Subject: Enclosed cell for transferring swab samples

We fit out diagnostic laboratories. A hospital group has asked us to take swab handling off its benches, where staff open infectious tubes by hand. We need a free-standing tube transfer cell that reads each tube's code, uncaps the tube and pipettes the sample with a fresh tip into a 96-position deep-well plate. We expect to take 25 cells a year.

The consumables are fixed. Tubes are 16 x 100 mm with fluted 20 mm screw caps, which need two turns of 3 mm pitch and up to 1 N m to open. One load is 96 tubes, two plates and two tip racks. Plates and racks have the ANSI/SLAS footprint, 127.76 x 85.48 mm. Tips are standard 1,000 µl filter tips, 95 mm long with a 6.6 mm bore, and full-volume transfers are needed. Used tips must end in the site's 25-litre clinical bins, 360 x 320 mm and 290 mm high.

Each bay is 1.7 m wide and 1.25 m deep, with 2.2 m headroom on the way in. The operator's display may project beyond the bay. The floor allows 550 kg. Cells are rolled out for cleaning and must stand level afterwards. Supply is one 230 V, 16 A outlet, with a draw of no more than 2.8 kW. Staff load standing up, so labware should be set down between 800 and 1,100 mm above the floor.

Surfaces are wiped daily with alcohol disinfectant. A half-litre spill at the work stations must stay where it can be wiped up and never reach the electrics. Staff must see the work but not reach anything that moves under power. Stop and door functions should meet performance level d of ISO 13849-1.

We are aiming at about €120,000 a cell, delivered.

---

**What has to be reached, turned and contained**

1. **Loads.** The largest torque in the process is the 1 N m cap. A tube weighs grams, so reach and layout size the machine, not payload. Infectious liquid and used tips need their own paths, away from the electrics.

**Who holds the cap while the sample is drawn**

2. **Two arms.** A single arm with a tool changer would have to park every cap and swap tools twice a tube. With two arms, one handles tubes and caps and the other pipettes.

3. **SCARA robots, not a gantry.** The stations span 1,046 mm, from the waste chute to the last tube column. Two gantry carriages over that span would mean at least seven axes to build, wire and calibrate in each cell. At 25 cells a year and €120,000, two complete catalogue robots are the better purchase.

4. **Reach of 650 mm.** The shoulders stand 490 mm apart and 550 mm behind the front. The farthest tube is 486 mm from its shoulder, so a 400 mm arm fails. The nearest tube is 183 mm away, and the folded arm reaches in to 175 mm. The deepest pick, at the tube clamp, takes 169 mm of the 210 mm stroke.

5. **Axis margins.**
   - J4 needs 1 N m for the cap and is rated at 5.5.
   - J3 holds about 68 N at the full 6 kg payload and is rated at 180.
   - J1 and J2 need an estimated 25 and 23 N m in motion, against 51 and 33. This is still to be tested.

6. **Mounting.** Each robot stands on a 25 mm riser over a 20 mm aluminium platform. Taking all 31 kg of robot and payload at full reach gives 31 x 9.81 x 0.65 = 198 N m. Over two M10 bolts at 150 mm spacing that is 0.66 kN each, far below their preload.

**Opening a tube without spinning it**

7. **Separate tube clamp.** A round tray hole cannot resist cap torque. A bought 300 N gripper closes two square vees with rubber pads on the tube. Each flank presses with 150/√2 = 106 N, so 4 x 106 x 0.5 x 8 mm = 1.7 N m with friction at 0.5. A drip cup holds the tube's foot in a socket 30 mm deep, so it stands when the jaws open.

8. **Toothed fingers.** At 70 N a jaw, smooth fingers with friction of 0.5 would give only 0.7 N m. The fingers therefore carry teeth at 2 mm pitch that enter the cap's flutes. They are 7075, milled. The clamp and the gripper both have self-locking drives and hold without power.

**Drawing 1,000 µl and dropping the tip**

9. **Pipette.** An 8 mm piston moving 21 mm sweeps 1,056 µl. A linear stepper with a 1 mm lead gives 50 µl a turn. Another 6 mm of travel pushes the ejector plate, so no second actuator is needed. The two return springs take about 11 N of the stepper's 60 N. A pressure sensor on the barrel finds the liquid.

10. **Waste.** With the arm up, the fitted tip clears the chute by about 15 mm. The chute ends 32 mm above the bin, which stands between two guides behind the lower left door.

**Keeping liquid away from 230 V**

11. **Pan.** A welded 304 cover with a 10 mm kerb lies on the 15 mm aluminium deck. Its free area of about 0.42 m² holds roughly 4 litres. Everything screwed down through it is bedded in silicone.

12. **Separate bays.** The platform is sealed to the back wall. A 1 mm stainless bulkhead parts the waste bay from the electrics, whose fans draw air through floor slots and not from the work chamber.

**Cabinet and guarding**

13. **Slotted 45 mm aluminium profile.** A welded frame would need a fixture, paint and machined seats. The profile's slots hold panes, panels, nuts and cables directly. Upper doors and sides are 6 mm polycarbonate; the lower panels are stainless.

14. **Stopping.** The stop button, two guard locks and two coded switches run in two channels to a safety controller. It brakes the arms under power for 0.4 s, then drops two contactors in series. Their third poles also cut the tools' 24 V. Only then do the upper doors unlock.

15. **Cables.** Two keyed connectors of different sizes feed each robot through a split entry in the platform. Tool power follows the robot's conduit to a slip ring on top of the hollow shaft and runs down inside, so turning the shaft does not wind it up.

**How the pieces are made**

At 25 cells a year and this price, no mould or casting pattern is used.
- Frame and doors: sawn or mitred profile, drilled in jigs.
- Panels, pan, tray and light box: laser-cut, folded and welded where needed.
- Deck, platform and risers: routed aluminium plate. Panes: routed polycarbonate.
- Stands, boom and display columns: sawn aluminium section. Jaw pads: cut from rubber sheet.
- Nests: milled acetal. Tool clamps, fingers, clamp jaws and pipette frame: milled aluminium.
- Piston, barrel, tray pins and drip cup: turned 303.
- Bought: robots with controllers, grippers, stepper, slip rings, locks, castors, hinges and the display's swivel joints.

**Order of assembly**

1. Build both side frames flat, with their panels in the slots.
2. Join them with the long rails, floor, back wall, bulkhead and electrical panel.
3. Add fan panels, castors, door locks and switches.
4. Fit deck, pan, platform and stations.
5. Fit each tool and slip ring while the robot is on its transport stand, then lower the robot on to two dowels and bolt it down.
6. Fit lamps, roof, doors and display. Test earth and both stop channels, then teach the stations.

For service, the two fan panels come off at the back and open up the electrics.

**Check against the brief**

- Load of 96 tubes, two plates, two racks: met, by 12 x 8 tray holes and four nests.
- Code reading: to be tested on the site's labels.
- Cap torque of 1 N m: the clamp gives 1.7 N m at the assumed friction; pads and finger teeth to be tested on real caps.
- 1,000 µl: met, with 1,056 µl swept; accuracy to be tested.
- Site bin: met, with 32 mm above it.
- Bay: met. Without its display, the cell is 1,494 mm wide with castors swung out and 1,109 mm deep over handles and castors, against 1,700 and 1,250.
- Headroom: met, at 1,991 mm under 2,200.
- Rolling and levelling: met by four levelling castors rated at 250 kg each; if only three carry, two on a diagonal bear nearly all of the 450 kg, about 225 kg each.
- Mass: estimated at about 450 kg against 550; to be weighed.
- Power: not yet shown at peak. 2 x 1,200 + 225 = 2,625 W, or about 2,650 W with the power supply's losses, is only 5% under 2,800 W. The controllers' peak draw must be had from their maker, and capped if it is higher.
- Loading height: met. The tray stands at 918 mm and labware at 969 mm, both between 800 and 1,100.
- Half-litre spill: met on a level floor, where it stands 1.2 mm deep behind the 10 mm kerb.
- Disinfectant: to be tested on polycarbonate and rubber.
- View: met by the glazing.
- Guarding: the upper doors are locked. From a lower door, with the bin out, a hand has about 780 mm to go up the chute, 0.49 s at 1.6 m/s, against 0.4 s of braking. The safety circuit's response time must still be added; if it exceeds 0.08 s, the lower doors need guard locks too. Performance level d is still to be calculated.
- Price: not costed; this must be done before release. Bought robots, stock profile and the absence of moulds serve it.

Trade-offs and open points:
- The 650 mm arms can reach the front and side glazing and the back wall. Only the controller's safe zones keep them off. This stays open until the stopping distance is worked out and the zones are set back by it.
- The display must be swung aside before the right upper door opens.
- The robot's foot, shaft flat and accessory holes must be checked against its maker's drawing before risers, platform and tool clamps are cut.

design.py (build123d, millimetres) builds the pieces and their assembly, and ends with product, the parts list, where each made piece names the folder of its shop programs. Its other words: bodies: what moves as one, the first standing still; joins: how the copies of a body hold; joints: a tree, each at 0 in the pose drawn; stops: copies that meet at the end of a range; couples: gears, screws, belts and cables; followers: pushed along until they touch; springs: their two ends; cables: drawn only; order: each copy with the way it comes from, and how far; show: about six seconds of the product at work; beside: lies by the product; yearly: how many are made in a year; spec: the ratings, loads, sizes and flows of such a product; drives: what moves each axis; tools: tool points with their payload. Part 1 of 5:

FILE: design.py
"""Tube transfer cell: two bought four-axis SCARA robots in a glazed cabinet uncap sample tubes and pipette them into deep-well plates."""

import functools
import math
from collections import defaultdict, namedtuple
from contextlib import contextmanager

from build123d import *


# ---------------------------------------------------------------- cabinet
CELL_W, CELL_D, FRAME_TOP, FRAME_FOOT = 1400, 1000, 1985, 90
P = 45  # module of the slotted profile
SLOT, SLOT_LIP, SLOT_WIDE, CORE, CORE_HOLE, PROFILE_R, PROFILE_WALL = 10, 4, 20, 20, 6.8, 2, 2.2
POST_D = 3 * P
INNER_X = CELL_W / 2 - P  # inner faces of the posts
SIDE_X, FRONT_Y, BACK_Y = CELL_W / 2 - P / 2, P / 2, CELL_D - P / 2  # middle planes of the walls
LONG_RAIL, SIDE_RAIL, BEARER = 2 * INNER_X, CELL_D - 2 * POST_D, CELL_D - 2 * P
BOTTOM_Z, SHELF_Z, DECK_RAIL_Z, SILL_Z, TOP_Z = FRAME_FOOT + P / 2, 367.5, 857, 1097.5, FRAME_TOP - P / 2  # middles of the rails
BEAM_Z = SILL_Z - P / 2
MULLION = DECK_RAIL_Z - P - BOTTOM_Z - P / 2
BEARER_X, BEAM_Y, SHELF_Y = 330, (477.5, 690), (400, 690)
END_THREAD = 28
PANE_T, SHEET_T, PANEL_IN, SEAL_IN, SEAL_OUT = 6, 1.5, 9, 12.5, 3  # a panel and its seal reach so far into the slot
SEAL_SQUEEZE = 0.2  # of its wall
STIFFENER, STIFFENER_L, STIFFENER_X = (20, 2), 890, (-460, 0, 460)  # square tube under the floor panel
DOOR_GAP, DOOR_OPEN = 3, 172.9  # a door opens until the heads of its hinge screws meet
DOORS = {"upper": (2, INNER_X - DOOR_GAP, 928, TOP_Z - P / 2 - 4), "lower": (25, INNER_X - DOOR_GAP, 138, DECK_RAIL_Z - P - 4)}  # x from, x to, z from, z to
HINGE_Z, HINGE_OUT, HINGE_HOLE, LEAF_T = {"upper": (1130, 1800), "lower": (275, 690)}, 7, 24, 5
HANDLE_Z, HANDLE_HOLES, HANDLE_OUT, HANDLE_TUBE = {"upper": 1180, "lower": 485}, 190, 48, 22
DOOR_PANEL_Y, BLOCK_IN, BLOCK_UP = 10, 22, 22
SWITCH_X, SWITCH_DROP = 95, P + 4
LOCK, LOCK_SCREW, LOCK_BOLT_D, LOCK_BOLT_OUT, LOCK_STROKE = (100, 17, 40), 30, 8, 24, 10  # guard lock of an upper door: width, rim, depth
TONGUE, TONGUE_FOOT, TONGUE_SCREW = (16, 5, 34), (60, 16, 4), 20
LAMP_X, LAMP_L = 385, 440
FAN_Z, FAN_HOLES = 270, 105  # 120 mm fan
FAN_PANEL_X, FAN_PANEL_W, FAN_PANEL_LAP, FAN_PANEL_PITCH = 339, 662, 10, 280  # two covers over the electrics, which come off with a key
ROOF_T = 2
BULKHEAD_Y, BULKHEAD_T, BULKHEAD_FLANGE = SHELF_Y[0] - P / 2, 1, 25  # the wall between the waste bay and the electrics
BULKHEAD_RAIL_X, BULKHEAD_DECK_X, BULKHEAD_GLANDS, MAIN_SWITCH_AT = (-560, -200, 200, 560), (-500, -150, 150, 500), [(-625, 760), (625, 760), (45, 800)], (560, 700)

# ---------------------------------------------------------------- deck, platform and stations
DECK_Z, DECK_T, DECK_D, COVER_T, LIP_H = DECK_RAIL_Z + P, 15, 452, 1, 63
HEM_R, HEM_LEG = COVER_T, 8  # the lip's edge is turned in behind it, and lies on the rail
COVER_BREAK = 0.25  # both cut ends are dressed by hand, with the pan's welds
DECK_TOP = DECK_Z + DECK_T + COVER_T
DECK_HALF = INNER_X - 2
PAN_Y, PAN_TOP, KERB = (P + 2, BEAM_Y[0] - P / 2 - COVER_T), BEAM_Z + P - 1, (10, 1)  # cheeks and kerb make a pan of the deck cover
PLATFORM_Z, PLATFORM_T, PLATFORM_Y, PLATFORM_BACK_R = BEAM_Z + P, 20, (453, BACK_Y - 3), 10  # it reaches the back wall, and its rear corners clear that wall's seal
PLATFORM_TOP = PLATFORM_Z + PLATFORM_T
RISER_T, FOOT_PLATE_T = 25, 5
ARM_X, ARM_Y, ARM_Z = 245, 550, PLATFORM_TOP + RISER_T + FOOT_PLATE_T
DECK_SCREWS = [(x, FRONT_Y) for x in (-500, 0, 500)] + [(s * BEARER_X, y) for s in (-1, 1) for y in (230, 425)]
PLATFORM_SCREWS = [(x, y) for x in (-560, 0, 560) for y in BEAM_Y]
ENTRY_Y, ENTRY, ENTRY_CUT, ENTRY_SCREWS = 850, (96, 58, 17), (70, 36), (41, 22)  # split cable entry behind each arm; its cut-out passes the plugs
TRAY_AT, TRAY_L, TRAY_W, TRAY_H, TRAY_FLOOR, TRAY_PITCH = (335, 255), 440, 280, 102, 52, 32
TRAY_SCREW_X, TRAY_SCREW_Z, TRAY_END_X, TRAY_KEY = 170, 36, 204, 40
TRAY_PINS = [(-TRAY_END_X, 0), (TRAY_END_X, TRAY_KEY)]  # one is offset, so that the tray goes in one way only
BOW_HOLES, BOW_H, BOW_D = 96, 35, 8  # a handle at each end of the tray
TUBE_D, TUBE_L, CAP_D, CAP_H, TUBE_SEAT = 16, 100, 20, 14, 10
CAP_PITCH, CAP_THREAD = 3, 6  # two turns take a cap off
LABWARE, WELL_PITCH = (85.48, 127.76), 9  # ANSI/SLAS 1 and 4
NEST, NEST_POCKET, NEST_SCREWS, NEST_SINK, NEST_RELIEF = (118, 160, 56), (86, 128.3, 5), (49, 70), 6, 6
TIP_NESTS, PLATE_NESTS = [(-395, 145), (-395, 320)], [(-250, 145), (-250, 320)]
PLATE_H, TIP_RACK_H, TIP_L = 44, 88, 95
CHUTE_AT, CHUTE, CHUTE_Z, CHUTE_FLANGE, CHUTE_SCREW = (-535, 225), 110, (435, 1095), 150, 66
CLAMP_AT, CUP_SEAT, CUP_GUIDE, CUP_H = (0, 275), 40, 30, 78
STAND, STAND_AXIS, STAND_FOOT = (50, 120, 8, 60), 98, (30, 18)  # angle: foot, leg, wall, width
CLAMP_REACH = 95
READER_Y = CLAMP_AT[1] - 128  # it looks at the tube from the front, between the jaws, while the gripper turns it
CLAMP_GLAND, READER_GLAND = (-45, 425), (60, 85)
BOX, BOX_Y, BOX_FOOT, BOX_WINDOW, BOX_WINDOW_Z = (170, 230, 190), 468, 20, (134, 126), 113
BOX_SCREWS = [(s * (BOX[0] / 2 + 12), BOX_Y + y) for s in (-1, 1) for y in (40, BOX[1] - 40)]
BOX_CABLE = (0, 600)
BIN, SPARE_BIN_AT, SPARE_BIN_TURN = (360, 320, 290), (930, 170), -10
BIN_AT, BIN_GUIDE, BIN_GUIDE_X = (-440, 212), (20, 3, 250), 156  # under the chute, between two angles: leg, wall, length

# ---------------------------------------------------------------- electrics in the base
PANEL_Y, PANEL_Z, PANEL_T, PANEL_FLANGE = 800, (490, 815), 2, 105  # it faces the back
DIN_Z, DIN_L, DIN_SCREWS = (745, 555), 1000, (-480, 0, 480)  # EN 60715 rail, 35 x 7.5
CONTROLLER = (440, 260, 85)
MAINS_AT, PLUG_Y, PLUG_D = (520, 820), 880, 52
FLOOR_GLAND = (590, 450)
STUD_FLANGE_D, STUD_FLANGE, STUD_L, LUG_TOP, LUG_END = 16, 1, 8, 1.3, (17, 0, 3)  # M4 earth studs with a wide contact flange
DEVICES = {  # rail, x, width, height, depth, grams, finish, what it is
    "Circuit breaker": (0, -420, 36, 85, 70, 240, "white plastic", "circuit breaker with 30 mA residual current trip, 2 pole, 230 V 16 A"),
    "Mains filter": (0, -320, 60, 90, 60, 600, "aluminium", "mains filter 230 V 16 A"),
    "Contactor A": (0, -200, 45, 80, 95, 480, "grey plastic", "safety contactor, 3 poles and mirror contact, 230 V 20 A, 24 V coil"),
    "Contactor B": (0, -90, 45, 80, 95, 480, "grey plastic", "safety contactor, 3 poles and mirror contact, 230 V 20 A, 24 V coil"),
    "Power supply": (0, 120, 60, 125, 115, 1000, "aluminium", "power supply 230 V to 24 V 10 A 240 W"),
    "Terminal block": (0, 330, 160, 60, 50, 400, "grey plastic", "fused terminal block 24 V 10 A with earth terminals"),
    "Sample computer": (1, -300, 150, 105, 90, 1100, "black paint", "fanless box PC with RS-485 port, 24 V 25 W"),
    "Ethernet switch": (1, -100, 45, 105, 80, 300, "dark grey plastic", "Ethernet switch, 8 ports with 24 V power over Ethernet, 24 V 4 W"),
    "Safety controller": (1, 200, 180, 100, 110, 700, "yellow plastic", "safety PLC 24 V 10 W with safe inputs, 2 A safe outputs and standstill timer"),
}

# ---------------------------------------------------------------- screen and its arm
SWIVEL_AT, SWIVEL_L, SWIVEL_ANGLE, SWIVEL_Z = (810, 95), 390, -96, 1860
SWIVEL_RANGE, SCREEN_RANGE = (0, 100), (-60, 60)
BOOM, BOOM_END, BOOM_PLATE = (60, 75, 3), 48, (66, 44, 3)
SCREEN_W, SCREEN_D, SCREEN_H, SCREEN_TOP = 355, 110, 268, 1806
COLUMN_W, COLUMN_R, SKIN_T, SKIN_IN = 45, 16, 3, 6
SKIN_Y = SCREEN_D / 2 - 3  # outer faces of the front and back plates
COLUMN_PORTS = [(s * (SCREEN_W / 2 - 22), y) for s in (-1, 1) for y in (-30, 30)]
SCREEN_CAP_T, BUMPER_T, BUMPER_OUT = 18, 40, 8
TOUCH_PANEL, TOUCH_CUT, TOUCH_Z = (214, 158), (198, 142), -109
STOP_AT, RESET_AT, BUTTON_HOLE = (0, -233), (80, -236), 22.3  # IEC 60947-5-1 D22
STOP_PLATE, PILOT_AT, PILOT_D = (50, 1), (56, -236), 8
COUPLING_PCD = 92

# ---------------------------------------------------------------- bought SCARA robot; heights from the top of its foot plate
LINK_1, LINK_2, STROKE, J1_RANGE, J2_RANGE, J4_RANGE = 350, 300, 210, 148, 150, 720
POSE = {"left": (6, -149, -152), "right": (90, -145, 55)}  # J1 from straight ahead, J2, J4
FOOT, FOOT_T, FOOT_SEAT, FOOT_BOLTS, FOOT_DOWELS = 180, 15, 13.5, 150, [(48, 79), (-48, -79)]  # the robot's mounting face: four M10 and two 8 mm dowels
BASE_R, BASE_H, BASE_WALL, DRAFT = 75, 165, 7, 1.7
REAR_X, REAR_HALF, REAR_H, CONDUIT_X, CONDUIT_THREAD = -188, 57, 148, -155, 32
SOCKET_Z, SOCKET_PLATE, SOCKET_SCREWS, SOCKET_Y = 80, (92, 80, 2), (36, 33), 20
SOCKETS = {"Power": (SOCKET_Y, 25), "Signal": (-SOCKET_Y, 20)}  # side and thread; the sizes differ, so that the plugs cannot be swapped
HUB_R, ELBOW_R, J1_Z, LINK_Z, LINK_PART, LINK_TOP, HUB_TOP, ELBOW_FOOT, LINK_WALL = 68, 62, 177, 179, 204, 228, 250, 172, 6
HUB_ROOM, ELBOW_ROOM, JOINT_CAP_D, JOINT_CAP_PCD = 58, 51, 91, 80
J1_STOP_X, J1_STOP_Z, J2_STOP_X, BUFFER_D = 88, 174, 152, 16
CHASSIS_Z, CHASSIS_FLOOR, SEAM_Z, CHASSIS_TOP = 232, 244, 268, 292
REAR_R, NOSE_R, COVER_WALL, LIP_IN, CHASSIS_WALL = 66, 56, 3, 3.7, 9.3
COVER_ROWS = [(296, 0, 65.5, 300, 55.5), (311, 0, 65, 299.5, 54.5), (327, 0, 64, 298.5, 54), (345, 0.5, 63, 297, 52.5), (361, 1, 62, 294.5, 51), (375, 2, 60, 288, 50.5),  # z, rear centre and radius, nose centre and radius
              (386, 3, 58, 280.5, 50), (402, 5, 54.5, 255.5, 46.5), (416, 7, 49, 222.5, 44), (423, 10, 41.5, 195.5, 34.5), (425, 12, 35, 182, 30)]
COVER_TOP, COVER_SCREW_X, COVER_SCREW_Z = COVER_ROWS[-1][0], (30, 145, 255), 280
FITTING_X, FITTING_H, BUTTON_AT, BUTTON_D, COLLAR_HOLE, NECK_TOP, NECK_BLEND = 8, 22, (52, 16), 16, 42, COVER_TOP - 8, 1.5
ACCESSORY_AT, ACCESSORY_HOLES, ACCESSORY_THREAD = (52, -14), [(-13, 11), (13, -11)], 10  # two of the robot's M4 holes for accessories
SHAFT_D, SHAFT_BORE, SHAFT_Z, SHAFT_L, SPLINE_ANGLE = 20, 12, 152, 442, 30
COLLAR_D, COLLAR_H, BUFFER_T, OVERTRAVEL = 36, 12, 6, 3  # the buffers stand clear of both ends of the stroke

Motor = namedtuple("Motor", "x face size length brake shaft shaft_l grams")
MOTORS = {
    "J1": Motor(0, 161, 80, 125, 0, 19, 35, 2700),
    "J2": Motor(0, CHASSIS_FLOOR, 60, 100, 0, 14, 30, 1300),
    "J3": Motor(LINK_2 - 124, 300, 60, 105, 26, 11, 30, 1400),
    "J4": Motor(LINK_2 - 199.4, 287, 60, 131, 26, 14, 40, 1900),
}
ENCODER_L, SHELF_T = 20, 8
Reducer = namedtuple("Reducer", "flange flange_t body race length output cup grams")
REDUCERS = {"J1": Reducer(110, 37, 110, 85, 48, 80, 64, 1600), "J2": Reducer(93, 10, 71, 65, 40, 68, 52, 980)}
RATIO, LEAD = 50, 40
NUT_D, NUT_RING, NUT_FLANGE, SPLINE_NUT, SCREW_NUT, NUT_SEAT = 43, 56, 72, (204, 254), (293, 345), 307
BELT_PITCH, BIG_TEETH, SMALL_TEETH, BELT_W, BELT_T, PITCH_LINE = 5, 40, 20, {"J3": 9, "J4": 20}, 1.5, 0.57
BIG_D, SMALL_D = (n * BELT_PITCH / math.pi - 2 * PITCH_LINE for n in (BIG_TEETH, SMALL_TEETH))
PULLEY_W, PULLEY_HUB, GROOVE_W, GROOVE_DEEP = {joint: w + 2 for joint, w in BELT_W.items()}, 2, 3, 2.1
BELT_Z = {"J3": SCREW_NUT[0] - PULLEY_HUB - PULLEY_W["J3"] / 2, "J4": SPLINE_NUT[1] + PULLEY_HUB + PULLEY_W["J4"] / 2}

# ---------------------------------------------------------------- the cell's own fittings on a robot
TOOL_BOX, TOOL_PORTS, TOOL_PLUG = (40, 36, 8), [(-10, -8), (10, 8)], (15, 40)  # a junction with two M12 plugs: the tool's supply, and the lead to the slip ring
SLIP_RING, SLIP_HUB, SLIP_SLIT, SLIP_SCREW = (26, 40), 14, 1, (13.5, 4)  # its hub is no wider than the collars, so it passes the cover's neck

# ---------------------------------------------------------------- tools; heights from the end of the shaft
TOOL_CLAMP, TOOL_Z, TOOL_TOP, TOOL_SCREW_Y, LEAD_IN = 44, -8, 22, 16, 0.6
FLAT_Y, BAR_T, BAR_Z, BAR_SCREW_X, BAR_GAP = 8.5, 10, (5, 21), 15, 1  # a bar is drawn on to the flat that the robot's shaft comes with, and clocks the tool
TOOL_PINS, TOOL_PIN_D, TOOL_PIN_L = [(-8, 12), (10, -12)], 3, 10
Gripper = namedtuple("Gripper", "size jaw jaw_y jaw_z screws screw finger foot stroke force")
GRIPPERS = {
    "Gripper": Gripper((30, 68, 48), "Gripper jaw", (14, 32), -58, (22.5, 29), 3, "Finger", 6, 5, 140),
    "Clamp": Gripper((40, 100, 60), "Clamp slide", (18, 46), -70, (32, 40), 4, "Clamp jaw", 8, 6, 300),
}
PINION_D = 8
FINGER_W, FINGER_Y, FINGER_L, FINGER_TEETH = 12, (12.5, 17.5), 39, range(-5, 6, 2)
FINGER_CLOSE = FINGER_Y[0] - math.sqrt((CAP_D / 2) ** 2 - FINGER_TEETH[-1] ** 2)  # stroke that brings the teeth to the cap
CLAMP_JAW_W, CLAMP_JAW_Y, CLAMP_CLOSE, PAD_W, PAD_T = 20, (9, 24), 5, 8, 2  # square vees with a pad on each flank: four lines of 106 N hold 1.7 N m
VEE_ROOT = CLAMP_CLOSE + (TUBE_D / 2 + PAD_T) * math.sqrt(2)
PIPETTE_X, PIPETTE_W, PIPETTE_WINDOW, PIPETTE_FOOT = 45, 40, (-18, -60), -70
PISTON_D, PISTON_TOP, PISTON_STROKE, EJECT_STROKE = 8, -19, 21, 6
BARREL_D, BARREL_END, BARREL_FLATS, FLATS_TOP, SENSOR_Z = 16, -112, 12, -100, -106
NOZZLE_END, NOZZLE_D, TIP_BORE, TIP_SEAL_D, TIP_SEAL_Z = -123, 6.5, 6.6, 5, -119.5
RING_GROOVE, RING_SQUEEZED = 1.5, 0.8  # for O-rings of 1 mm cord
ROD_Y, ROD_D, ROD_HEAD, EJECTOR_Z, EJECTOR_T = 13, 4, -47, BARREL_END, 4
TIP_PUSH = 5.5
TIP_TOP = EJECTOR_Z - EJECTOR_T - EJECT_STROKE + TIP_PUSH
ACTUATOR_L, ACTUATOR_HOLES, ACTUATOR_PILOT = 48, 23, (22, 2)  # NEMA 11, with through holes
DRIVER_T = 14  # the driver on the side of the actuator

PITCH = {2.5: 0.45, 3: 0.5, 4: 0.7, 5: 0.8, 6: 1, 8: 1.25, 10: 1.5, 12: 1.75, 14: 1, 16: 1.5, 20: 1.5, 22: 1, 25: 1.5, 32: 1.5}
CLEAR = {2.5: 2.9, 3: 3.4, 4: 4.5, 5: 5.5, 6: 6.6, 8: 9, 10: 11}
UP, DOWN, RIGHT, LEFT, BACK, FRONT = (0, 0, 1), (0, 0, -1), (1, 0, 0), (-1, 0, 0), (0, 1, 0), (0, -1, 0)
CUT, ON_END = Mode.SUBTRACT, (Align.CENTER, Align.CENTER, Align.MIN)
Drill = namedtuple("Drill", "d start along depth tap thread sink", defaults=(0, 0, 0))


# ================================================================ features
def circle_of(pcd, count, first=0, x=0):
    return on_circle(pcd, [first + k * 360 / count for k in range(count)], x)


def on_circle(pcd, angles, x=0):
    return [(x + pcd / 2 * math.cos(math.radians(a)), pcd / 2 * math.sin(math.radians(a))) for a in angles]


def corners(dx, dy, x=0, y=0):
    return [(x + a * dx, y + b * dy) for a in (-1, 1) for b in (-1, 1)]


def grid(nx, ny, pitch):
    return [((i - (nx - 1) / 2) * pitch, (j - (ny - 1) / 2) * pitch) for i in range(nx) for j in range(ny)]


def block(x0, x1, y0, y1, z0, z1, mode=Mode.ADD):
    with Locations(((x0 + x1) / 2, (y0 + y1) / 2, (z0 + z1) / 2)):
        Box(abs(x1 - x0), abs(y1 - y0), abs(z1 - z0), mode=mode)


def boss(d, z0, z1, spots=((0, 0),), mode=Mode.ADD):
    with Locations(*[(x, y, min(z0, z1)) for x, y in spots]):
        Cylinder(d / 2, abs(z1 - z0), align=ON_END, mode=mode)


def bore(d, z0, z1, spots=((0, 0),)):
    boss(d, z0, z1, spots, CUT)


def peg(d, start, along, length, mode=Mode.ADD):
    with Locations(Plane(start, z_dir=along)):
        Cylinder(d / 2, length, align=ON_END, mode=mode)


def prism(sketch, z0, z1, mode=Mode.ADD, taper=0, plane=Plane.XY):
    extrude(plane.offset(z0) * sketch, amount=abs(z1 - z0), dir=plane.z_dir * math.copysign(1, z1 - z0), taper=taper, mode=mode)


def outline(points):
    """A polygon; a third number rounds that corner."""
    with BuildSketch(mode=Mode.PRIVATE) as s:
        turn = sum(a[0] * b[1] - b[0] * a[1] for a, b in zip(points, [*points[1:], points[0]]))
        Polygon(*[p[:2] for p in points[:: 1 if turn > 0 else -1]], align=None)
        for r in {p[2] for p in points if len(p) > 2}:
            fillet([v for v in s.vertices() if any(p[2:] == (r,) and math.dist(p[:2], (v.X, v.Y)) < 1e-5 for p in points)], r)
    return s.sketch


def rounded(x0, x1, y0, y1, r):
    return outline([(x0, y0, r), (x1, y0, r), (x1, y1, r), (x0, y1, r)])


def centred(w, h, r, x=0, y=0):
    return rounded(x - w / 2, x + w / 2, y - h / 2, y + h / 2, r)


def hexagon(flats):
    return outline(circle_of(flats / math.cos(math.pi / 6), 6))


def belt_line(x0, r0, x1, r1):
    """Two circles on the x axis and their outer tangents."""
    s = (r0 - r1) / (x1 - x0)
    c = math.sqrt(1 - s * s)
    a, b, d, e = (x0 + r0 * s, r0 * c), (x0 + r0 * s, -r0 * c), (x1 + r1 * s, -r1 * c), (x1 + r1 * s, r1 * c)
    return Face(Wire([Edge.make_three_point_arc(a, (x0 - r0, 0), b), Edge.make_line(b, d), Edge.make_three_point_arc(d, (x1 + r1, 0), e), Edge.make_line(e, a)]))


def turned(points, x=0, mode=Mode.ADD):
    """Revolves (radius, z) about an upright axis."""
    revolve(Plane.XZ.shift_origin((x, 0, 0)) * outline(points), Axis((x, 0, 0), UP), mode=mode)


def lead_in(d, z, into, x=0):
    """Chamfers the mouth of an upright seat, which runs up (1) or down (-1) from z."""
    turned([(0, z), (d / 2 + LEAD_IN, z), (d / 2, z + into * LEAD_IN), (0, z + into * LEAD_IN)], x, CUT)


def holes(d, spots, z, depth, along=DOWN, sink=0):
    return [Drill(d, (x, y, z), along, depth, sink=sink) for x, y in spots]


def tap(size, start, along, thread, depth=None):
    return Drill(round(size - PITCH[size], 1), start, along, depth or thread + 3 * PITCH[size], size, thread)


def taps(size, spots, z, thread, depth=None, along=DOWN):
    return [tap(size, (x, y, z), along, thread, depth) for x, y in spots]


def drill(pattern):
    """Cuts plain, countersunk and tapped holes; a thread is drawn at its major diameter."""
    tools = []
    for h in pattern:
        steps = [(h.tap, 0), (h.tap, h.thread), (h.d, h.thread)] if 0 < h.thread < h.depth else [(h.sink, 0), (h.d, (h.sink - h.d) / 2)] if h.sink else [(h.tap or h.d, 0)]
        edge = [(0, 0), *((d / 2, z) for d, z in steps), (steps[-1][0] / 2, h.depth), (0, h.depth)]
        section = Face(Wire.make_polygon([(r, 0, z) for r, z in edge]))
        tools.append(Solid.revolve(section, 360, Axis.Z).moved(Location(Plane(h.start, z_dir=h.along))))
    add(tools, mode=CUT)


def ream_blind(pattern):
    """Blind dowel holes, with the drilled hole that runs on under the reamer."""
    drill(pattern + [h._replace(d=h.d - 0.2, depth=h.depth + 1.5) for h in pattern])


def thread(male, d, start, end, pitch=None):
    return {"male": male, "d": d, "pitch": pitch or PITCH[d], "from": list(start), "to": list(end)}


def threads_of(pattern):
    return [thread(False, h.tap, h.start, Vector(h.start) + Vector(h.along) * h.thread) for h in pattern if h.tap]


def folded(line, t):
    """The section of a sheet along a middle line with square bends of one thickness' inner radius."""
    ways = [(Vector(b) - Vector(a)).normalized() for a, b in zip(line, line[1:])]
    sides = []
    for side in (1, -1):
        points = []
        for k, p in enumerate(line):
            u, v = ways[max(k - 1, 0)], ways[min(k, len(ways) - 1)]
            bend = u.cross(v).Z
            out = Vector(-u.Y, u.X) + (Vector(-v.Y, v.X) if bend else Vector())
            q = Vector(p) + out * side * t / 2
            points.append((q.X, q.Y, t if bend * side > 0 else 2 * t) if bend else (q.X, q.Y))
        sides.append(points)
    return outline(sides[0] + sides[1][::-1])


# ================================================================ cabinet
def profile_outline(cells):
    """The outer edge of a profile with so many cells along x, and its hollows."""
    half, lip, wide, core = P / 2, P / 2 - SLOT_LIP, SLOT_WIDE / 2, CORE / 2
    slot = [(-SLOT / 2, half), (-SLOT / 2, lip), (-wide, lip), (-wide, core + 3), (3 - wide, core), (wide - 3, core), (wide, core + 3), (wide, lip), (SLOT / 2, lip), (SLOT / 2, half)]
    middles = [(k - (cells - 1) / 2) * P for k in range(cells)]
    end = middles[-1]
    edge = [(m + u, v) for m in middles for u, v in slot] + [(end + half, half, PROFILE_R)] + [(end + v, -u) for u, v in slot] + [(end + half, -half, PROFILE_R)]
    edge += [(-p[0], -p[1], *p[2:]) for p in edge]
    a, b = wide + PROFILE_WALL, half - PROFILE_WALL
    hollows = [[(s * (end + u), t * v) for u, v in ((a, a), (b, a), (b, b), (a, b))] for s in (-1, 1) for t in (-1, 1)]
    side = [(half - a, -b), (half - a, -core), (half - core, 3 - core), (half - core, core - 3), (half - a, core), (half - a, b)]
    hollows += [[(m + half + s * u, s * v) for s in (1, -1) for u, v in side] for m in middles[:-1]]
    return edge, hollows, middles


@functools.cache
def profile_section(cells):
    edge, hollows, middles = profile_outline(cells)
    return outline(edge) - [outline(h) for h in hollows] - [Face(Wire.make_circle(CORE_HOLE / 2, Plane((m, 0, 0)))) for m in middles]


def bolt_across(x, z):
    """A bolt through one cell; its head passes the lips of either slot and bears on the core."""
    return [Drill(CLEAR[8], (x, -P / 2, z), BACK, P), Drill(13.5, (x, -P / 2, z), BACK, 9), Drill(13.5, (x, P / 2, z), FRONT, 9)]


def bolt_along(cells, z):
    """A bolt through the last cell, put in through the others."""
    return [Drill(13.5, (-cells * P / 2, 0, z), RIGHT, max((cells - 1) * P, 9)), Drill(CLEAR[8], (cells * P / 2, 0, z), LEFT, P)]


def tapped_ends(length, cores=(0,)):
    return [tap(8, (x, 0, s * length / 2), (0, 0, -s), END_THREAD, END_THREAD + 4) for x in cores for s in (-1, 1)]


def door_bar(kind, stile):
    """Length between the mitres' middles, and holes."""
    x0, x1, z0, z1 = DOORS[kind]
    length = (z1 - z0 if stile else x1 - x0) - P
    ends = [h for s in (-1, 1) for h in bolt_along(1, s * length / 2)] if stile else [tap(8, (0, 0, s * (length / 2 + 4)), (0, 0, -s), END_THREAD + 4, END_THREAD + 8) for s in (-1, 1)]
    return Profile(1, length, ends, True)


Profile = namedtuple("Profile", "cells length holes mitred", defaults=(False,))
POST_L, POST_MID = FRAME_TOP - FRAME_FOOT, (FRAME_TOP + FRAME_FOOT) / 2
LONG_BOLTS = (BOTTOM_Z, DECK_RAIL_Z - P / 2, DECK_RAIL_Z + P / 2, TOP_Z)
SIDE_BOLTS = (BOTTOM_Z, SHELF_Z, SILL_Z - P, SILL_Z + P, TOP_Z)
PROFILES = {
    "Post": Profile(3, POST_L, [h for z in LONG_BOLTS for h in bolt_across(-P, z - POST_MID)] + [h for z in SIDE_BOLTS for h in bolt_along(3, z - POST_MID)]
                    + [tap(12, (-P, 0, -POST_L / 2), UP, 23, 26), tap(8, (0, 0, POST_L / 2), DOWN, 21, 24)]),
    "Long rail": Profile(1, LONG_RAIL, tapped_ends(LONG_RAIL)),
    "Top rail": Profile(1, LONG_RAIL, tapped_ends(LONG_RAIL) + bolt_across(0, 0)),
    "Bottom rail": Profile(1, LONG_RAIL, tapped_ends(LONG_RAIL) + bolt_along(1, 0)),
    "Deck rail": Profile(2, LONG_RAIL, tapped_ends(LONG_RAIL, (-P / 2, P / 2)) + bolt_along(2, 0) + bolt_across(-P / 2, -BEARER_X) + bolt_across(-P / 2, BEARER_X)),
    "Platform beam": Profile(2, LONG_RAIL, tapped_ends(LONG_RAIL, (-P / 2, P / 2))),
    "Cross bearer": Profile(1, BEARER, tapped_ends(BEARER)),  # two under the deck and one under the roof
    "Mullion": Profile(1, MULLION, tapped_ends(MULLION)),
    "Side rail": Profile(1, SIDE_RAIL, tapped_ends(SIDE_RAIL)),
    "Shelf side rail": Profile(1, SIDE_RAIL, tapped_ends(SIDE_RAIL) + [h for y in SHELF_Y for h in bolt_across(0, y - CELL_D / 2)]),
    "Sill": Profile(3, SIDE_RAIL, tapped_ends(SIDE_RAIL, (-P, P)) + [h for y in BEAM_Y for x in (-P, 0) for h in bolt_across(x, y - CELL_D / 2)]),
    "Upper door stile": door_bar("upper", True), "Upper door rail": door_bar("upper", False),
    "Lower door stile": door_bar("lower", True), "Lower door rail": door_bar("lower", False),
}


def make_profile(name):
    cells, length, pattern, mitred = PROFILES[name]
    with BuildPart() as part:
        prism(profile_section(cells), -length / 2 - P * mitred, length / 2 + P * mitred)
        if mitred:  # the long edge is at -x
            prism(outline([(-P, -length / 2 - P), (P, P - length / 2), (P, length / 2 - P), (-P, length / 2 + P)]), -P, P, Mode.INTERSECT, plane=Plane.XZ)
        drill(pattern)
    return part.part


def door_opening(kind):
    x0, x1, z0, z1 = DOORS[kind]
    return x1 - x0 - 2 * P, z1 - z0 - 2 * P


OPENINGS = {  # width, height, thickness of what fills it
    "Door pane": (*door_opening("upper"), PANE_T),
    "Side pane": (SIDE_RAIL, TOP_Z - SILL_Z - 2 * P, PANE_T),
    "Side panel": (SIDE_RAIL, SILL_Z - SHELF_Z - 2 * P, SHEET_T),
    "Plinth panel": (SIDE_RAIL, SHELF_Z - BOTTOM_Z - P, SHEET_T),
    "Back wall": (LONG_RAIL, TOP_Z - DECK_RAIL_Z - 1.5 * P, SHEET_T),
    "Floor panel": (LONG_RAIL, BEARER, SHEET_T),
}


def panel_outline(name, grow):
    w, h = (v / 2 for v in OPENINGS[name][:2])
    if name != "Floor panel":
        return centred(2 * (w + grow), 2 * (h + grow), 1)
    x, y = w - SEAL_IN + grow, SIDE_RAIL / 2 - SEAL_IN + grow  # notched round the posts
    quarter = [(w + grow, y), (x, y), (x, h + grow)]
    return outline(quarter + [(-a, b) for a, b in quarter[::-1]] + [(-a, -b) for a, b in quarter] + [(a, -b) for a, b in quarter[::-1]])


FLOOR_TOOLING = corners(INNER_X + PANEL_IN - 7, SIDE_RAIL / 2 - 100)  # they hold the panel while its slots are dressed, and lie in the seal


def make_panel(name):
    t = OPENINGS[name][2]
    with BuildPart() as part:
        prism(panel_outline(name, PANEL_IN), -t / 2, t / 2)
        if name == "Floor panel":
            bore(25.4, -t, t, [(x, y - CELL_D / 2) for x, y in (MAINS_AT, FLOOR_GLAND)])
            bore(CLEAR[4], -t, t, FLOOR_TOOLING)
            with BuildSketch():
                with Locations((250, 50)), GridLocations(130, 16, 3, 6):
                    SlotOverall(110, 6)  # air inlet
            extrude(amount=t, both=True, mode=CUT)
    return part.part


FAN_PANEL_SLOTS = (BOTTOM_Z, DECK_RAIL_Z - P / 2)
FAN_PANEL_Z, FAN_PANEL_SPAN = sum(FAN_PANEL_SLOTS) / 2, FAN_PANEL_SLOTS[1] - FAN_PANEL_SLOTS[0]
FAN_PANEL_SCREWS = [(k * FAN_PANEL_PITCH, s * FAN_PANEL_SPAN / 2) for k in (-1, 0, 1) for s in (-1, 1)]


def make_fan_panel():
    y = FAN_Z - FAN_PANEL_Z
    with BuildPart() as part:
        prism(centred(FAN_PANEL_W, FAN_PANEL_SPAN + 2 * FAN_PANEL_LAP, 3), 0, SHEET_T)
        bore(CLEAR[6], 0, SHEET_T, FAN_PANEL_SCREWS)
        bore(CLEAR[4], 0, SHEET_T, corners(FAN_HOLES / 2, FAN_HOLES / 2, y=y))
        with BuildSketch():
            for k in range(-4, 5):
                with Locations((0, y + 11 * k)):
                    SlotOverall(round(2 * math.sqrt(56**2 - (11 * k) ** 2)), 6)
        extrude(amount=SHEET_T, mode=CUT)
    return part.part


BULKHEAD_DECK_SCREWS = [(x, BULKHEAD_Y - 15) for x in BULKHEAD_DECK_X]


def make_bulkhead():
    """Notched round rails and bearers, with flanges under the deck and an ear on each side of it; its edges are sealed with silicone."""
    t, wall, rail, rim = BULKHEAD_T, SIDE_X - 2, INNER_X - 1, P / 2 + SEAL_OUT + 1
    floor, fold, ear, bearer = BOTTOM_Z + 2, DECK_Z - 6, SILL_Z - P - rim, P / 2 + 1.5
    half = [(rail - SEAL_OUT, floor), (rail - SEAL_OUT, BOTTOM_Z + rim), (wall, BOTTOM_Z + rim), (wall, SHELF_Z - rim), (rail, SHELF_Z - rim), (rail, SHELF_Z + rim), (wall, SHELF_Z + rim), (wall, ear), (rail, ear),
            (rail, fold), (BEARER_X + bearer, fold), (BEARER_X + bearer, DECK_Z - P - 1), (BEARER_X - bearer, DECK_Z - P - 1), (BEARER_X - bearer, fold)]
    flange = folded([(BULKHEAD_Y - t / 2, fold), (BULKHEAD_Y - t / 2, DECK_Z - t / 2), (BULKHEAD_Y - BULKHEAD_FLANGE, DECK_Z - t / 2)], t)
    with BuildPart() as part:
        prism(outline(half + [(-x, z) for x, z in half[::-1]]), -BULKHEAD_Y, t - BULKHEAD_Y, plane=Plane.XZ)
        for x0, x1 in ((4 - rail, -BEARER_X - bearer), (bearer - BEARER_X, BEARER_X - bearer), (BEARER_X + bearer, rail - 4)):
            prism(flange, x0, x1, plane=Plane.YZ)
        openings = [(CLEAR[6], (x, SHELF_Z)) for x in BULKHEAD_RAIL_X] + [(25.4, p) for p in BULKHEAD_GLANDS] + [(BUTTON_HOLE, MAIN_SWITCH_AT)]
        drill([Drill(d, (x, BULKHEAD_Y, z), FRONT, t) for d, (x, z) in openings] + holes(CLEAR[6], BULKHEAD_DECK_SCREWS, DECK_Z, t))
    return part.part


def make_square_tube(section, length):
    w, t = section
    with BuildPart() as part:
        prism(centred(w, w, 2 * t) - centred(w - 2 * t, w - 2 * t, t), -length / 2, length / 2)
    return part.part


def make_bin_guide():
    leg, wall, length = BIN_GUIDE
    with BuildPart() as part:
        prism(outline([(0, 0), (leg, 0), (leg, wall), (wall, wall), (wall, leg), (0, leg)]), -length / 2, length / 2, plane=Plane.XZ)
    return part.part


def make_seal(name):
    t = OPENINGS[name][2]
    groove = t / 2 - SEAL_SQUEEZE * (SLOT - t) / 2
    with BuildPart() as part:
        prism(panel_outline(name, SEAL_IN), -SLOT / 2, SLOT / 2)
        prism(panel_outline(name, -SEAL_OUT), -SLOT, SLOT, CUT)
        prism(panel_outline(name, PANEL_IN - SEAL_SQUEEZE * (SEAL_IN - PANEL_IN)), -groove, groove, CUT)
    return part.part


DOOR_PANEL_SCREWS = corners(door_opening("lower")[0] / 2 - BLOCK_IN, door_opening("lower")[1] / 2 - BLOCK_UP)
ROOF_SCREWS = corners(SIDE_X, CELL_D / 2 - 1.5 * P)


def make_door_panel():
    with BuildPart() as part:
        prism(centred(*(v - 2 for v in door_opening("lower")), 2), 0, SHEET_T)
        bore(CLEAR[6], 0, SHEET_T, DOOR_PANEL_SCREWS)
    return part.part


def make_roof():
    with BuildPart() as part:
        prism(centred(CELL_W, CELL_D, 3), 0, ROOF_T)
        bore(CLEAR[8], 0, ROOF_T, ROOF_SCREWS)
        bore(10, 0, ROOF_T, [(s * SWITCH_X, P + LOCK_BOLT_OUT - CELL_D / 2) for s in (-1, 1)])  # for the key that frees a lock without power
    return part.part


def hammer_head():
    """Goes through the slot and is turned under its lips; the profile's face is z = 0 and the slot runs along x."""
    a, b = SLOT / 2 - 0.2, SLOT_WIDE / 2 - 1.5
    prism(outline([(-a, -b), (a, -b, 4), (a, b), (-a, b, 4)]), -SLOT_LIP, -9)
    boss(2 * a, -SLOT_LIP, -0.5)


def make_slot_nut(size):
    with BuildPart() as part:
        hammer_head()
        bore(size, -9, 0)
    return part.part


def make_panel_block():
    with BuildPart() as part:
        block(-12, 12, DOOR_PANEL_Y - P / 2, P / 2 - DOOR_PANEL_Y, 0, BLOCK_IN + 9)
        boss(SLOT - 0.4, -1, 0)
        hammer_head()
        peg(6, (0, -P, BLOCK_IN), BACK, 2 * P, CUT)
    return part.part


def make_door_magnet():
    with BuildPart() as part:
        hammer_head()
    return part.part


def make_door_switch():
    with BuildPart() as part:
        prism(rounded(-20, 20, -SWITCH_DROP - 14, 14, 4), 0, 20)
        drill(holes(CLEAR[6], [(0, 0)], 20, 20) + holes(11, [(0, 0)], 20, 15))
    return part.part


LOCK_SCREWS, TONGUE_SCREWS = [(s * LOCK_SCREW, 0) for s in (-1, 1)], [(s * TONGUE_SCREW, 0) for s in (-1, 1)]
LOCK_BOLT_AT, LOCK_BOLT_L = (0, -SWITCH_DROP - 7, LOCK_BOLT_OUT), 36


def make_door_lock():
    """It hangs from the top rail and is the door's stop. A spring shoots the bolt; a solenoid draws it."""
    w, rim, deep = LOCK
    with BuildPart() as part:
        prism(rounded(-w / 2, w / 2, -SWITCH_DROP - rim, rim, 4), 0, deep)
        prism(centred(TONGUE_FOOT[0] + 10, TONGUE_FOOT[1] + 2, 3, y=-SWITCH_DROP), 0, TONGUE_FOOT[2] + 4, CUT)
        prism(centred(TONGUE[0] + 12, TONGUE[1] + 1, 1, y=-SWITCH_DROP), 0, TONGUE[2] + 1, CUT)
        peg(LOCK_BOLT_D + 0.1, LOCK_BOLT_AT, BACK, LOCK_BOLT_L + LOCK_STROKE, CUT)
        peg(8, (0, rim, LOCK_BOLT_OUT), FRONT, 6, CUT)  # socket of the release key
        drill(holes(CLEAR[6], LOCK_SCREWS, deep, deep) + holes(11, LOCK_SCREWS, deep, deep - 5))
    return part.part


def make_lock_bolt():
    with BuildPart() as part:
        peg(LOCK_BOLT_D, LOCK_BOLT_AT, BACK, LOCK_BOLT_L)
    return part.part


def make_lock_tongue():
    w, t, length = TONGUE
    with BuildPart() as part:
        prism(centred(*TONGUE_FOOT[:2], 3), 0, TONGUE_FOOT[2])
        prism(outline([(-w / 2, 0), (w / 2, 0), (w / 2, length, 6), (-w / 2, length, 6)]), -t / 2, t / 2, plane=Plane.XZ)
        peg(LOCK_BOLT_D + 0.4, (0, -t, LOCK_BOLT_OUT), BACK, 2 * t, CUT)
        bore(CLEAR[6], 0, TONGUE_FOOT[2], TONGUE_SCREWS)
    return part.part


def make_hinge_leaf(door):
    """The pin stands HINGE_OUT in front of the frame."""
    s, pin = (1 if door else -1), [(0, -HINGE_OUT)]
    with BuildPart() as part:
        prism(rounded(min(s, 36 * s), max(s, 36 * s), -24, 24, 3), 0, LEAF_T, plane=Plane.XZ)
        if door:
            bore(14, 10, 25, pin)
            bore(14, -25, -10, pin)
            boss(13, -10, 10, pin)
            bore(6.1, -10, 10, pin)
        else:
            bore(14, -10.1, 10.1, pin)
            boss(13, 10.1, 24, pin)
            boss(13, -24, -10.1, pin)
            boss(6, -11, 11, pin)
        peg(CLEAR[6], (s * HINGE_HOLE, 0, 0), FRONT, LEAF_T, CUT)
    return part.part


def make_handle_foot():
    with BuildPart() as part:
        prism(outline([(-11, 0), (17, 0), (17, 22, 6), (24, HANDLE_OUT - 14), (24, HANDLE_OUT + 14, 2), (-11, HANDLE_OUT + 14, 16)]), -14, 14, plane=Plane.XZ)
        fillet([e for e in part.edges() if abs(e.center().Y) > 13.9 and e.center().Z > 1], 1.5)
        peg(HANDLE_TUBE, (10, 0, HANDLE_OUT), RIGHT, 20, CUT)
        drill(holes(CLEAR[6], [(0, 0)], 70, 70) + holes(11, [(0, 0)], 70, 65))
    return part.part


def make_handle_tube():
    with BuildPart() as part:
        boss(HANDLE_TUBE, 10 - HANDLE_HOLES / 2, HANDLE_HOLES / 2 - 10)
        bore(HANDLE_TUBE - 4, -HANDLE_HOLES, HANDLE_HOLES)
    return part.part


WHEEL_AT, WHEEL_D, CASTOR_FOOT_Y = (0, 44, 28), 50, -8


def make_castor_body():
    with BuildPart() as part:
        prism(belt_line(CASTOR_FOOT_Y, 45, WHEEL_AT[1], 24).rotate(Axis.Z, 90), 16, FRAME_FOOT - 10)
        fillet(part.faces().filter_by(Axis.Z).edges(), 8)
        boss(76, FRAME_FOOT - 10, FRAME_FOOT)
        boss(12, FRAME_FOOT, FRAME_FOOT + 14)
        block(-32, 32, -60, CASTOR_FOOT_Y + 4, 44, 63, CUT)
        bore(52, 44, 63, [(0, CASTOR_FOOT_Y)])
        bore(12, 0, 70, [(0, CASTOR_FOOT_Y)])
        peg(WHEEL_D + 4, (-13, *WHEEL_AT[1:]), RIGHT, 26, CUT)
        peg(8, (-20, *WHEEL_AT[1:]), RIGHT, 40)
    return part.part


def make_castor_wheel():
    with BuildPart() as part:
        turned([(4, -12.5), (WHEEL_D / 2, -12.5, 3), (WHEEL_D / 2, 12.5, 3), (4, 12.5)])
    return part.part


def make_castor_foot():
    with BuildPart() as part:
        turned([(0, 0), (26, 0), (26, 9, 3), (6, 15), (6, 68), (0, 68)])
    return part.part


def make_castor_thumbwheel():
    with BuildPart() as part:
        boss(50, 47, 63)
        bore(7, 47, 63, circle_of(53, 12))
        bore(12, 47, 63)
    return part.part


def make_lamp():
    with BuildPart() as part:
        prism(outline([(-15, 0), (15, 0), (15, 26, 10), (-15, 26, 10)]), -LAMP_L / 2 + 20, LAMP_L / 2 - 20, plane=Plane.YZ)
        block(-LAMP_L / 2, LAMP_L / 2, -15, 15, 0, 5)
        bore(CLEAR[6], 0, 5, [(s * (LAMP_L / 2 - 10), 0) for s in (-1, 1)])
    return part.part


def make_fan():
    with BuildPart() as part:
        prism(centred(120, 120, 6), 0, 38)
        bore(114, 0, 38)
        boss(46, 2, 36)
        with Locations((0, 0, 19)), PolarLocations(39, 5):
            Box(38, 30, 2, rotation=(35, 0, 0))
        bore(4, 0, 38, corners(FAN_HOLES / 2, FAN_HOLES / 2))
    return part.part


# ================================================================ deck and stations
def on_arm_base(points):
    return [(s * ARM_X + y, ARM_Y - x) for s in (-1, 1) for x, y in points]


STAND_SCREWS = [(CLAMP_AT[0] + s * STAND_FOOT[1], y) for y in (CLAMP_AT[1] + CLAMP_REACH + STAND_FOOT[0], READER_Y - STAND_FOOT[0]) for s in (-1, 1)]
STATION_SCREWS = [p for x, y in TIP_NESTS + PLATE_NESTS for p in corners(*NEST_SCREWS, x, y)] + corners(CHUTE_SCREW, CHUTE_SCREW, *CHUTE_AT) + STAND_SCREWS
STATION_STUDS = [(TRAY_AT[0] + x, TRAY_AT[1] + y) for x, y in TRAY_PINS] + [CLAMP_AT]
DECK_TAPS = {5: STATION_SCREWS, 6: BULKHEAD_DECK_SCREWS, 8: STATION_STUDS, 16: [CLAMP_GLAND, READER_GLAND]}
DECK_HOLES = holes(CLEAR[8], DECK_SCREWS, DECK_T, DECK_T, sink=18.2) + [h for size, points in DECK_TAPS.items() for h in taps(size, points, DECK_T, DECK_T, DECK_T)]
ENTRIES = [(s * ARM_X, ENTRY_Y) for s in (-1, 1)]
ENTRY_TAPS = [p for x, y in ENTRIES for p in corners(*ENTRY_SCREWS, x, y)]
PLATFORM_HOLES = (holes(CLEAR[8], PLATFORM_SCREWS, PLATFORM_T, PLATFORM_T, sink=18.2) + taps(10, on_arm_base(corners(FOOT_BOLTS / 2, FOOT_BOLTS / 2)), PLATFORM_T, PLATFORM_T, PLATFORM_T)
                  + taps(5, BOX_SCREWS + ENTRY_TAPS, PLATFORM_T, PLATFORM_T, PLATFORM_T) + taps(16, [BOX_CABLE], PLATFORM_T, PLATFORM_T, PLATFORM_T) + holes(8, on_arm_base(FOOT_DOWELS), PLATFORM_T, PLATFORM_T))


def chute_opening():
    return centred(CHUTE + 2, CHUTE + 2, 6.5, *CHUTE_AT)


def deck_outline():
    return rounded(-DECK_HALF, DECK_HALF, 1, DECK_D, 3)


def make_deck():
    with BuildPart() as part:
        prism(deck_outline(), 0, DECK_T)
        prism(chute_opening(), 0, DECK_T, CUT)
        drill(DECK_HOLES)
    return part.part


def make_deck_cover(unhemmed=0):
    """The floor and back of the pan; what stands on it is bedded in silicone. unhemmed: the length that runs on straight before the hem is turned."""
    h, wall, r = COVER_T / 2, PAN_Y[1] + COVER_T / 2, HEM_R + COVER_T
    lip, hem = h - 2 * r, COVER_T - LIP_H + r
    with BuildPart() as part:
        with BuildSketch(Plane.YZ):
            if not unhemmed:
                with Locations((-r, hem)):
                    Circle(r)
                    Circle(HEM_R, mode=CUT)
                    Rectangle(2 * r, r, align=(Align.CENTER, Align.MIN), mode=CUT)
                with Locations((-h, hem + HEM_LEG / 2)):
                    Rectangle(COVER_T, HEM_LEG)
            add(folded([(lip, hem - unhemmed), (lip, h), (wall, h), (wall, PAN_TOP - DECK_Z - DECK_T)], COVER_T))
        extrude(amount=DECK_HALF, both=True)
        if not unhemmed:
            chamfer(part.faces().filter_by(Axis.X).edges(), COVER_BREAK)
        prism(chute_opening(), 0, COVER_T, CUT)
        drill(holes(6.6, STATION_SCREWS, COVER_T, COVER_T) + holes(9, STATION_STUDS, COVER_T, COVER_T) + holes(17, DECK_TAPS[16], COVER_T, COVER_T))
    return part.part


KERB_L = 2 * (DECK_HALF - COVER_T)


def make_pan_cheek():
    front, back = PAN_Y
    with BuildPart() as part:
        prism(outline([(front, 0), (back, 0, COVER_T), (back, PAN_TOP - DECK_TOP), (front, PAN_TOP - DECK_TOP, 10)]), -COVER_T / 2, COVER_T / 2)
    return part.part


def platform_outline():
    front, back = PLATFORM_Y
    return outline([(-DECK_HALF, front, 3), (DECK_HALF, front, 3), (DECK_HALF, back, PLATFORM_BACK_R), (-DECK_HALF, back, PLATFORM_BACK_R)])


def entry_openings():
    return [centred(*ENTRY_CUT, 6, x, y) for x, y in ENTRIES]


ARM_CABLE_D = {"Power": 13, "Signal": 11, "Tool": 5}


def make_cable_entry():
    w, d, h = ENTRY
    with BuildPart() as part:  # its halves and grommets are drawn in one
        prism(centred(w, d, 6), 0, h)
        for kind, (x, _) in SOCKETS.items():
            bore(ARM_CABLE_D[kind] + 0.5, 0, h, [(x, 0)])
        bore(ARM_CABLE_D["Tool"] + 0.5, 0, h)
        bore(CLEAR[5], 0, h, corners(*ENTRY_SCREWS))
    return part.part


def make_platform():
    """It parts the work chamber from the electrics and their cooling air; its edges are sealed with neutral silicone."""
    with BuildPart() as part:
        prism(platform_outline(), 0, PLATFORM_T)
        for opening in entry_openings():
            prism(opening, 0, PLATFORM_T, CUT)
        drill(PLATFORM_HOLES)
    return part.part


RISER_HOLES = holes(CLEAR[10], corners(FOOT_BOLTS / 2, FOOT_BOLTS / 2), RISER_T, RISER_T) + holes(8.2, FOOT_DOWELS, RISER_T, RISER_T)


def riser_outline():
    return rounded(REAR_X - 6, FOOT / 2 + 6, -FOOT / 2 - 10, FOOT / 2 + 10, 8)


def make_riser():
    with BuildPart() as part:
        prism(riser_outline(), 0, RISER_T)
        drill(RISER_HOLES)
    return part.part


TRAY_SCREWS = [(x, s) for x in (-TRAY_SCREW_X, TRAY_SCREW_X) for s in (-1, 1)] + [(0, -1)]

def make_tray_top():
    y, z = TRAY_W / 2 - SHEET_T / 2, TRAY_H - SHEET_T / 2
    with BuildPart() as part:
        prism(folded([(-y, 0), (-y, z), (y, z), (y, 0)], SHEET_T), -TRAY_L / 2, TRAY_L / 2, plane=Plane.YZ)
        bore(TUBE_D + 1, z - 1, z + 1, grid(12, 8, TRAY_PITCH))
        bore(CLEAR[4], z - 1, z + 1, corners(TRAY_END_X, BOW_HOLES / 2))
        drill([Drill(CLEAR[4], (x, s * TRAY_W / 2, TRAY_SCREW_Z), (0, -s, 0), SHEET_T) for x, s in TRAY_SCREWS])
    return part.part


def make_tray_floor():
    y, z = TRAY_W / 2 - 1.5 * SHEET_T, TRAY_FLOOR - SHEET_T / 2
    with BuildPart() as part:
        prism(folded([(-y, TRAY_SCREW_Z - 10), (-y, z), (y, z), (y, TRAY_SCREW_Z - 10)], SHEET_T), -TRAY_L / 2, TRAY_L / 2, plane=Plane.YZ)
        bore(TUBE_SEAT, z - 1, z + 1, grid(12, 8, TRAY_PITCH))
        bore(12.5, z - 1, z + 1, TRAY_PINS)
        drill([Drill(5.4, (x, s * (TRAY_W / 2 - SHEET_T), TRAY_SCREW_Z), (0, -s, 0), SHEET_T) for x, s in TRAY_SCREWS])
    return part.part


def make_tray_knob():
    with BuildPart() as part:
        turned([(0, -8), (2, -8), (2, 0), (6, 0), (6, 10), (12, 14), (12, 22, 3), (0, 22)])
    return part.part


BOW_TAPS = taps(4, [(0, s * BOW_HOLES / 2) for s in (-1, 1)], 0, 10, 10, UP)


def make_tray_handle():
    y, z = BOW_HOLES / 2, BOW_H - BOW_D / 2
    with BuildPart() as part:
        with BuildLine():
            FilletPolyline((0, -y, 0), (0, -y, z), (0, y, z), (0, y, 0), radius=12)
        with BuildSketch():
            with Locations((0, -y)):
                Circle(BOW_D / 2)
        sweep()
        drill(BOW_TAPS)
    return part.part


STUD = [(0, -13), (3.2, -13), (4, -12.2), (4, -2.8), (3.1, -2.8), (3.1, 0)]  # M8 with its relief
TRAY_PIN_SHAPE = STUD + [(8, 0), (8, 10), (6, 12), (6, TRAY_FLOOR + 4), (3, TRAY_FLOOR + 12), (0, TRAY_FLOOR + 12)]
TRAY_PIN_HOLE = [Drill(4, (8, 0, 5), LEFT, 16)]  # for a tommy bar
DRIP_CUP_SHAPE = STUD + [(20, 0), (20, CUP_H - 0.5), (19.5, CUP_H), (17, CUP_H), (17, CUP_SEAT + CUP_GUIDE), (10, CUP_SEAT + CUP_GUIDE), (8.5, CUP_SEAT + CUP_GUIDE - 2.5), (8.5, CUP_SEAT), (0, CUP_SEAT)]


def make_tray_pin():
    with BuildPart() as part:
        turned(TRAY_PIN_SHAPE)
        drill(TRAY_PIN_HOLE)
    return part.part


def make_drip_cup():
    with BuildPart() as part:
        turned(DRIP_CUP_SHAPE)
    return part.part


def make_sample_tube():
    r = TUBE_D / 2
    with BuildPart() as part:
        with BuildSketch(Plane.XZ):
            with BuildLine():
                RadiusArc((0, 0), (r, r), -r)
                Polyline((r, r), (r, TUBE_L), (r - 1, TUBE_L), (r - 1, r))
                RadiusArc((r - 1, r), (0, 1), r - 1)
                Line((0, 1), (0, 0))
            make_face()
        revolve(axis=Axis.Z)
    return part.part


def make_tube_cap():
    with BuildPart() as part:
        turned([(TUBE_D / 2, 2 - CAP_H), (CAP_D / 2, 2 - CAP_H), (CAP_D / 2, 2, 1), (0, 2), (0, 0), (TUBE_D / 2, 0)])
        bore(1, 2 - CAP_H, 2, circle_of(CAP_D, 30, 6))  # flutes
    return part.part


NEST_HOLES = holes(CLEAR[5], corners(*NEST_SCREWS), NEST[2], NEST[2]) + holes(10, corners(*NEST_SCREWS), NEST[2], NEST_SINK)
NEST_RELIEFS = holes(NEST_RELIEF, corners(*(v / 2 - NEST_RELIEF / 4 for v in NEST_POCKET[:2])), NEST[2], NEST_POCKET[2])  # they clear a corner of any radius


def nest_outlines():
    return centred(*NEST[:2], 5), centred(*NEST_POCKET[:2], 3.1)


def make_nest():
    h, (outside, pocket) = NEST[2], nest_outlines()
    with BuildPart() as part:
        prism(outside, 0, h)
        prism(pocket, h - NEST_POCKET[2], h, CUT)
        chamfer(part.faces().sort_by(Axis.Z)[-1].edges(), 1)
        drill(NEST_HOLES + NEST_RELIEFS)
    return part.part


def make_well_plate():
    with BuildPart() as part:
        prism(centred(*LABWARE, 3.2), 0, 6)
        prism(centred(LABWARE[0] - 4, LABWARE[1] - 4, 3), 6, PLATE_H)
        with Locations(*[(x, y, 2) for x, y in grid(8, 12, WELL_PITCH)]):
            Box(8.2, 8.2, PLATE_H, align=ON_END, mode=CUT)
    return part.part


def make_tip_rack():
    with BuildPart() as part:
        prism(centred(*LABWARE, 3.2), 0, TIP_RACK_H)
        prism(centred(LABWARE[0] - 4, LABWARE[1] - 4, 2), 0, TIP_RACK_H - 3, CUT)
        bore(7.3, TIP_RACK_H - 3, TIP_RACK_H, grid(8, 12, WELL_PITCH))
    return part.part


def make_tip():
    with BuildPart() as part:
        turned([(TIP_BORE / 2, -0.8), (TIP_BORE / 2 + 0.3, 0), (4.2, 0), (4.2, -12), (3.5, -12), (3.5, -60), (0.9, -TIP_L), (0.4, -TIP_L), (2.9, -60), (2.9, -11), (TIP_BORE / 2, -11)])
    return part.part


def make_chute():
    with BuildPart() as part:
        prism(centred(CHUTE, CHUTE, 6) - centred(CHUTE - 4, CHUTE - 4, 4), *(z - DECK_TOP for z in CHUTE_Z))
    return part.part


def make_chute_flange():
    """One of four strips, which lie against the tube whatever its tolerance."""
    a, b = CHUTE / 2, CHUTE_FLANGE / 2
    with BuildPart() as part:
        prism(outline([(1 - a, a), (b, a), (b, b, 6), (1 - a, b)]), 0, 2)
        bore(CLEAR[5], 0, 2, [(CHUTE_SCREW, CHUTE_SCREW)])
    return part.part


def make_waste_bin():
    w, d, h = BIN
    with BuildPart() as room:
        prism(centred(w - 20, d - 20, 34), h, 3, taper=4)
        fillet(room.faces().sort_by(Axis.Z)[0].edges(), 10)
    with BuildPart() as part:
        prism(centred(w - 16, d - 16, 36), h, 0, taper=4)
        fillet(part.faces().sort_by(Axis.Z)[0].edges(), 12)
        prism(centred(w, d, 44), h - 14, h)
        add(room.part, mode=CUT)
    return part.part


STAND_HOLES = (holes(CLEAR[5], [(STAND_FOOT[0], s * STAND_FOOT[1]) for s in (-1, 1)], STAND[2], STAND[2])
               + [Drill(d, (0, y, STAND_AXIS), RIGHT, STAND[2]) for d, y in ((CLEAR[4], -TOOL_SCREW_Y), (18, 0), (CLEAR[4], TOOL_SCREW_Y))])


def make_stand():
    foot, leg, wall, width = STAND
    with BuildPart() as part:
        prism(outline([(0, 0), (foot, 0), (foot, wall), (wall, wall), (wall, leg), (0, leg)]), -width / 2, width / 2, plane=Plane.XZ)
        drill(STAND_HOLES)
    return part.part


UNIT_TAPS = taps(4, [(0, -TOOL_SCREW_Y), (0, TOOL_SCREW_Y)], 0, 12, 12)


def make_reader():
    with BuildPart() as part:
        prism(centred(44, 46, 5), 0, -42)
        prism(centred(32, 34, 3), -41, -42, CUT)
        drill(UNIT_TAPS)
    return part.part


BOX_PANEL_SCREWS = corners(BOX_WINDOW[0] / 2 + 8, BOX_WINDOW[1] / 2 - 8, y=BOX_WINDOW_Z)


def make_light_box():
    """Front, top and back, with a gap for air and the hand under the back. The origin is under the middle of the front."""
    (w, d, h), t = BOX, SHEET_T
    with BuildPart() as part:
        prism(folded([(t / 2, 1), (t / 2, h - t / 2), (d - t / 2, h - t / 2), (d - t / 2, 50)], t), t - w / 2, w / 2 - t, plane=Plane.YZ)
        prism(centred(*BOX_WINDOW, 2, y=BOX_WINDOW_Z), 0, -t, CUT, plane=Plane.XZ)
        drill([Drill(CLEAR[3], (a, 0, b), BACK, t) for a, b in BOX_PANEL_SCREWS])
    return part.part


def make_light_box_side():
    """The origin is under the middle of the box."""
    (w, d, h), t = BOX, SHEET_T
    x = w / 2 - t / 2
    with BuildPart() as part:
        prism(folded([(x + BOX_FOOT, t / 2), (x, t / 2), (x, h)], t), -d / 2, d / 2, plane=Plane.XZ)
        bore(CLEAR[5], 0, t, [(a, b - BOX_Y - d / 2) for a, b in BOX_SCREWS[2:]])
    return part.part


LIGHT_PANEL_TAPS = taps(3, [(x, y - BOX_WINDOW_Z) for x, y in BOX_PANEL_SCREWS], 0, 8, 8)


def make_light_panel():
    with BuildPart() as part:
        prism(centred(BOX_WINDOW[0] + 24, BOX_WINDOW[1] + 6, 3), 0, -12)
        prism(centred(BOX_WINDOW[0] - 1, BOX_WINDOW[1] - 1, 2), 0, SHEET_T)
        drill(LIGHT_PANEL_TAPS)
    return part.part


# ================================================================ electrics
PANEL_BOLTS = [(CELL_D - 2.5 * P, z) for z in (PANEL_Z[0] + 40, PANEL_Z[1] - 40)]
EARTH_AT = (-560, sum(DIN_Z) / 2)
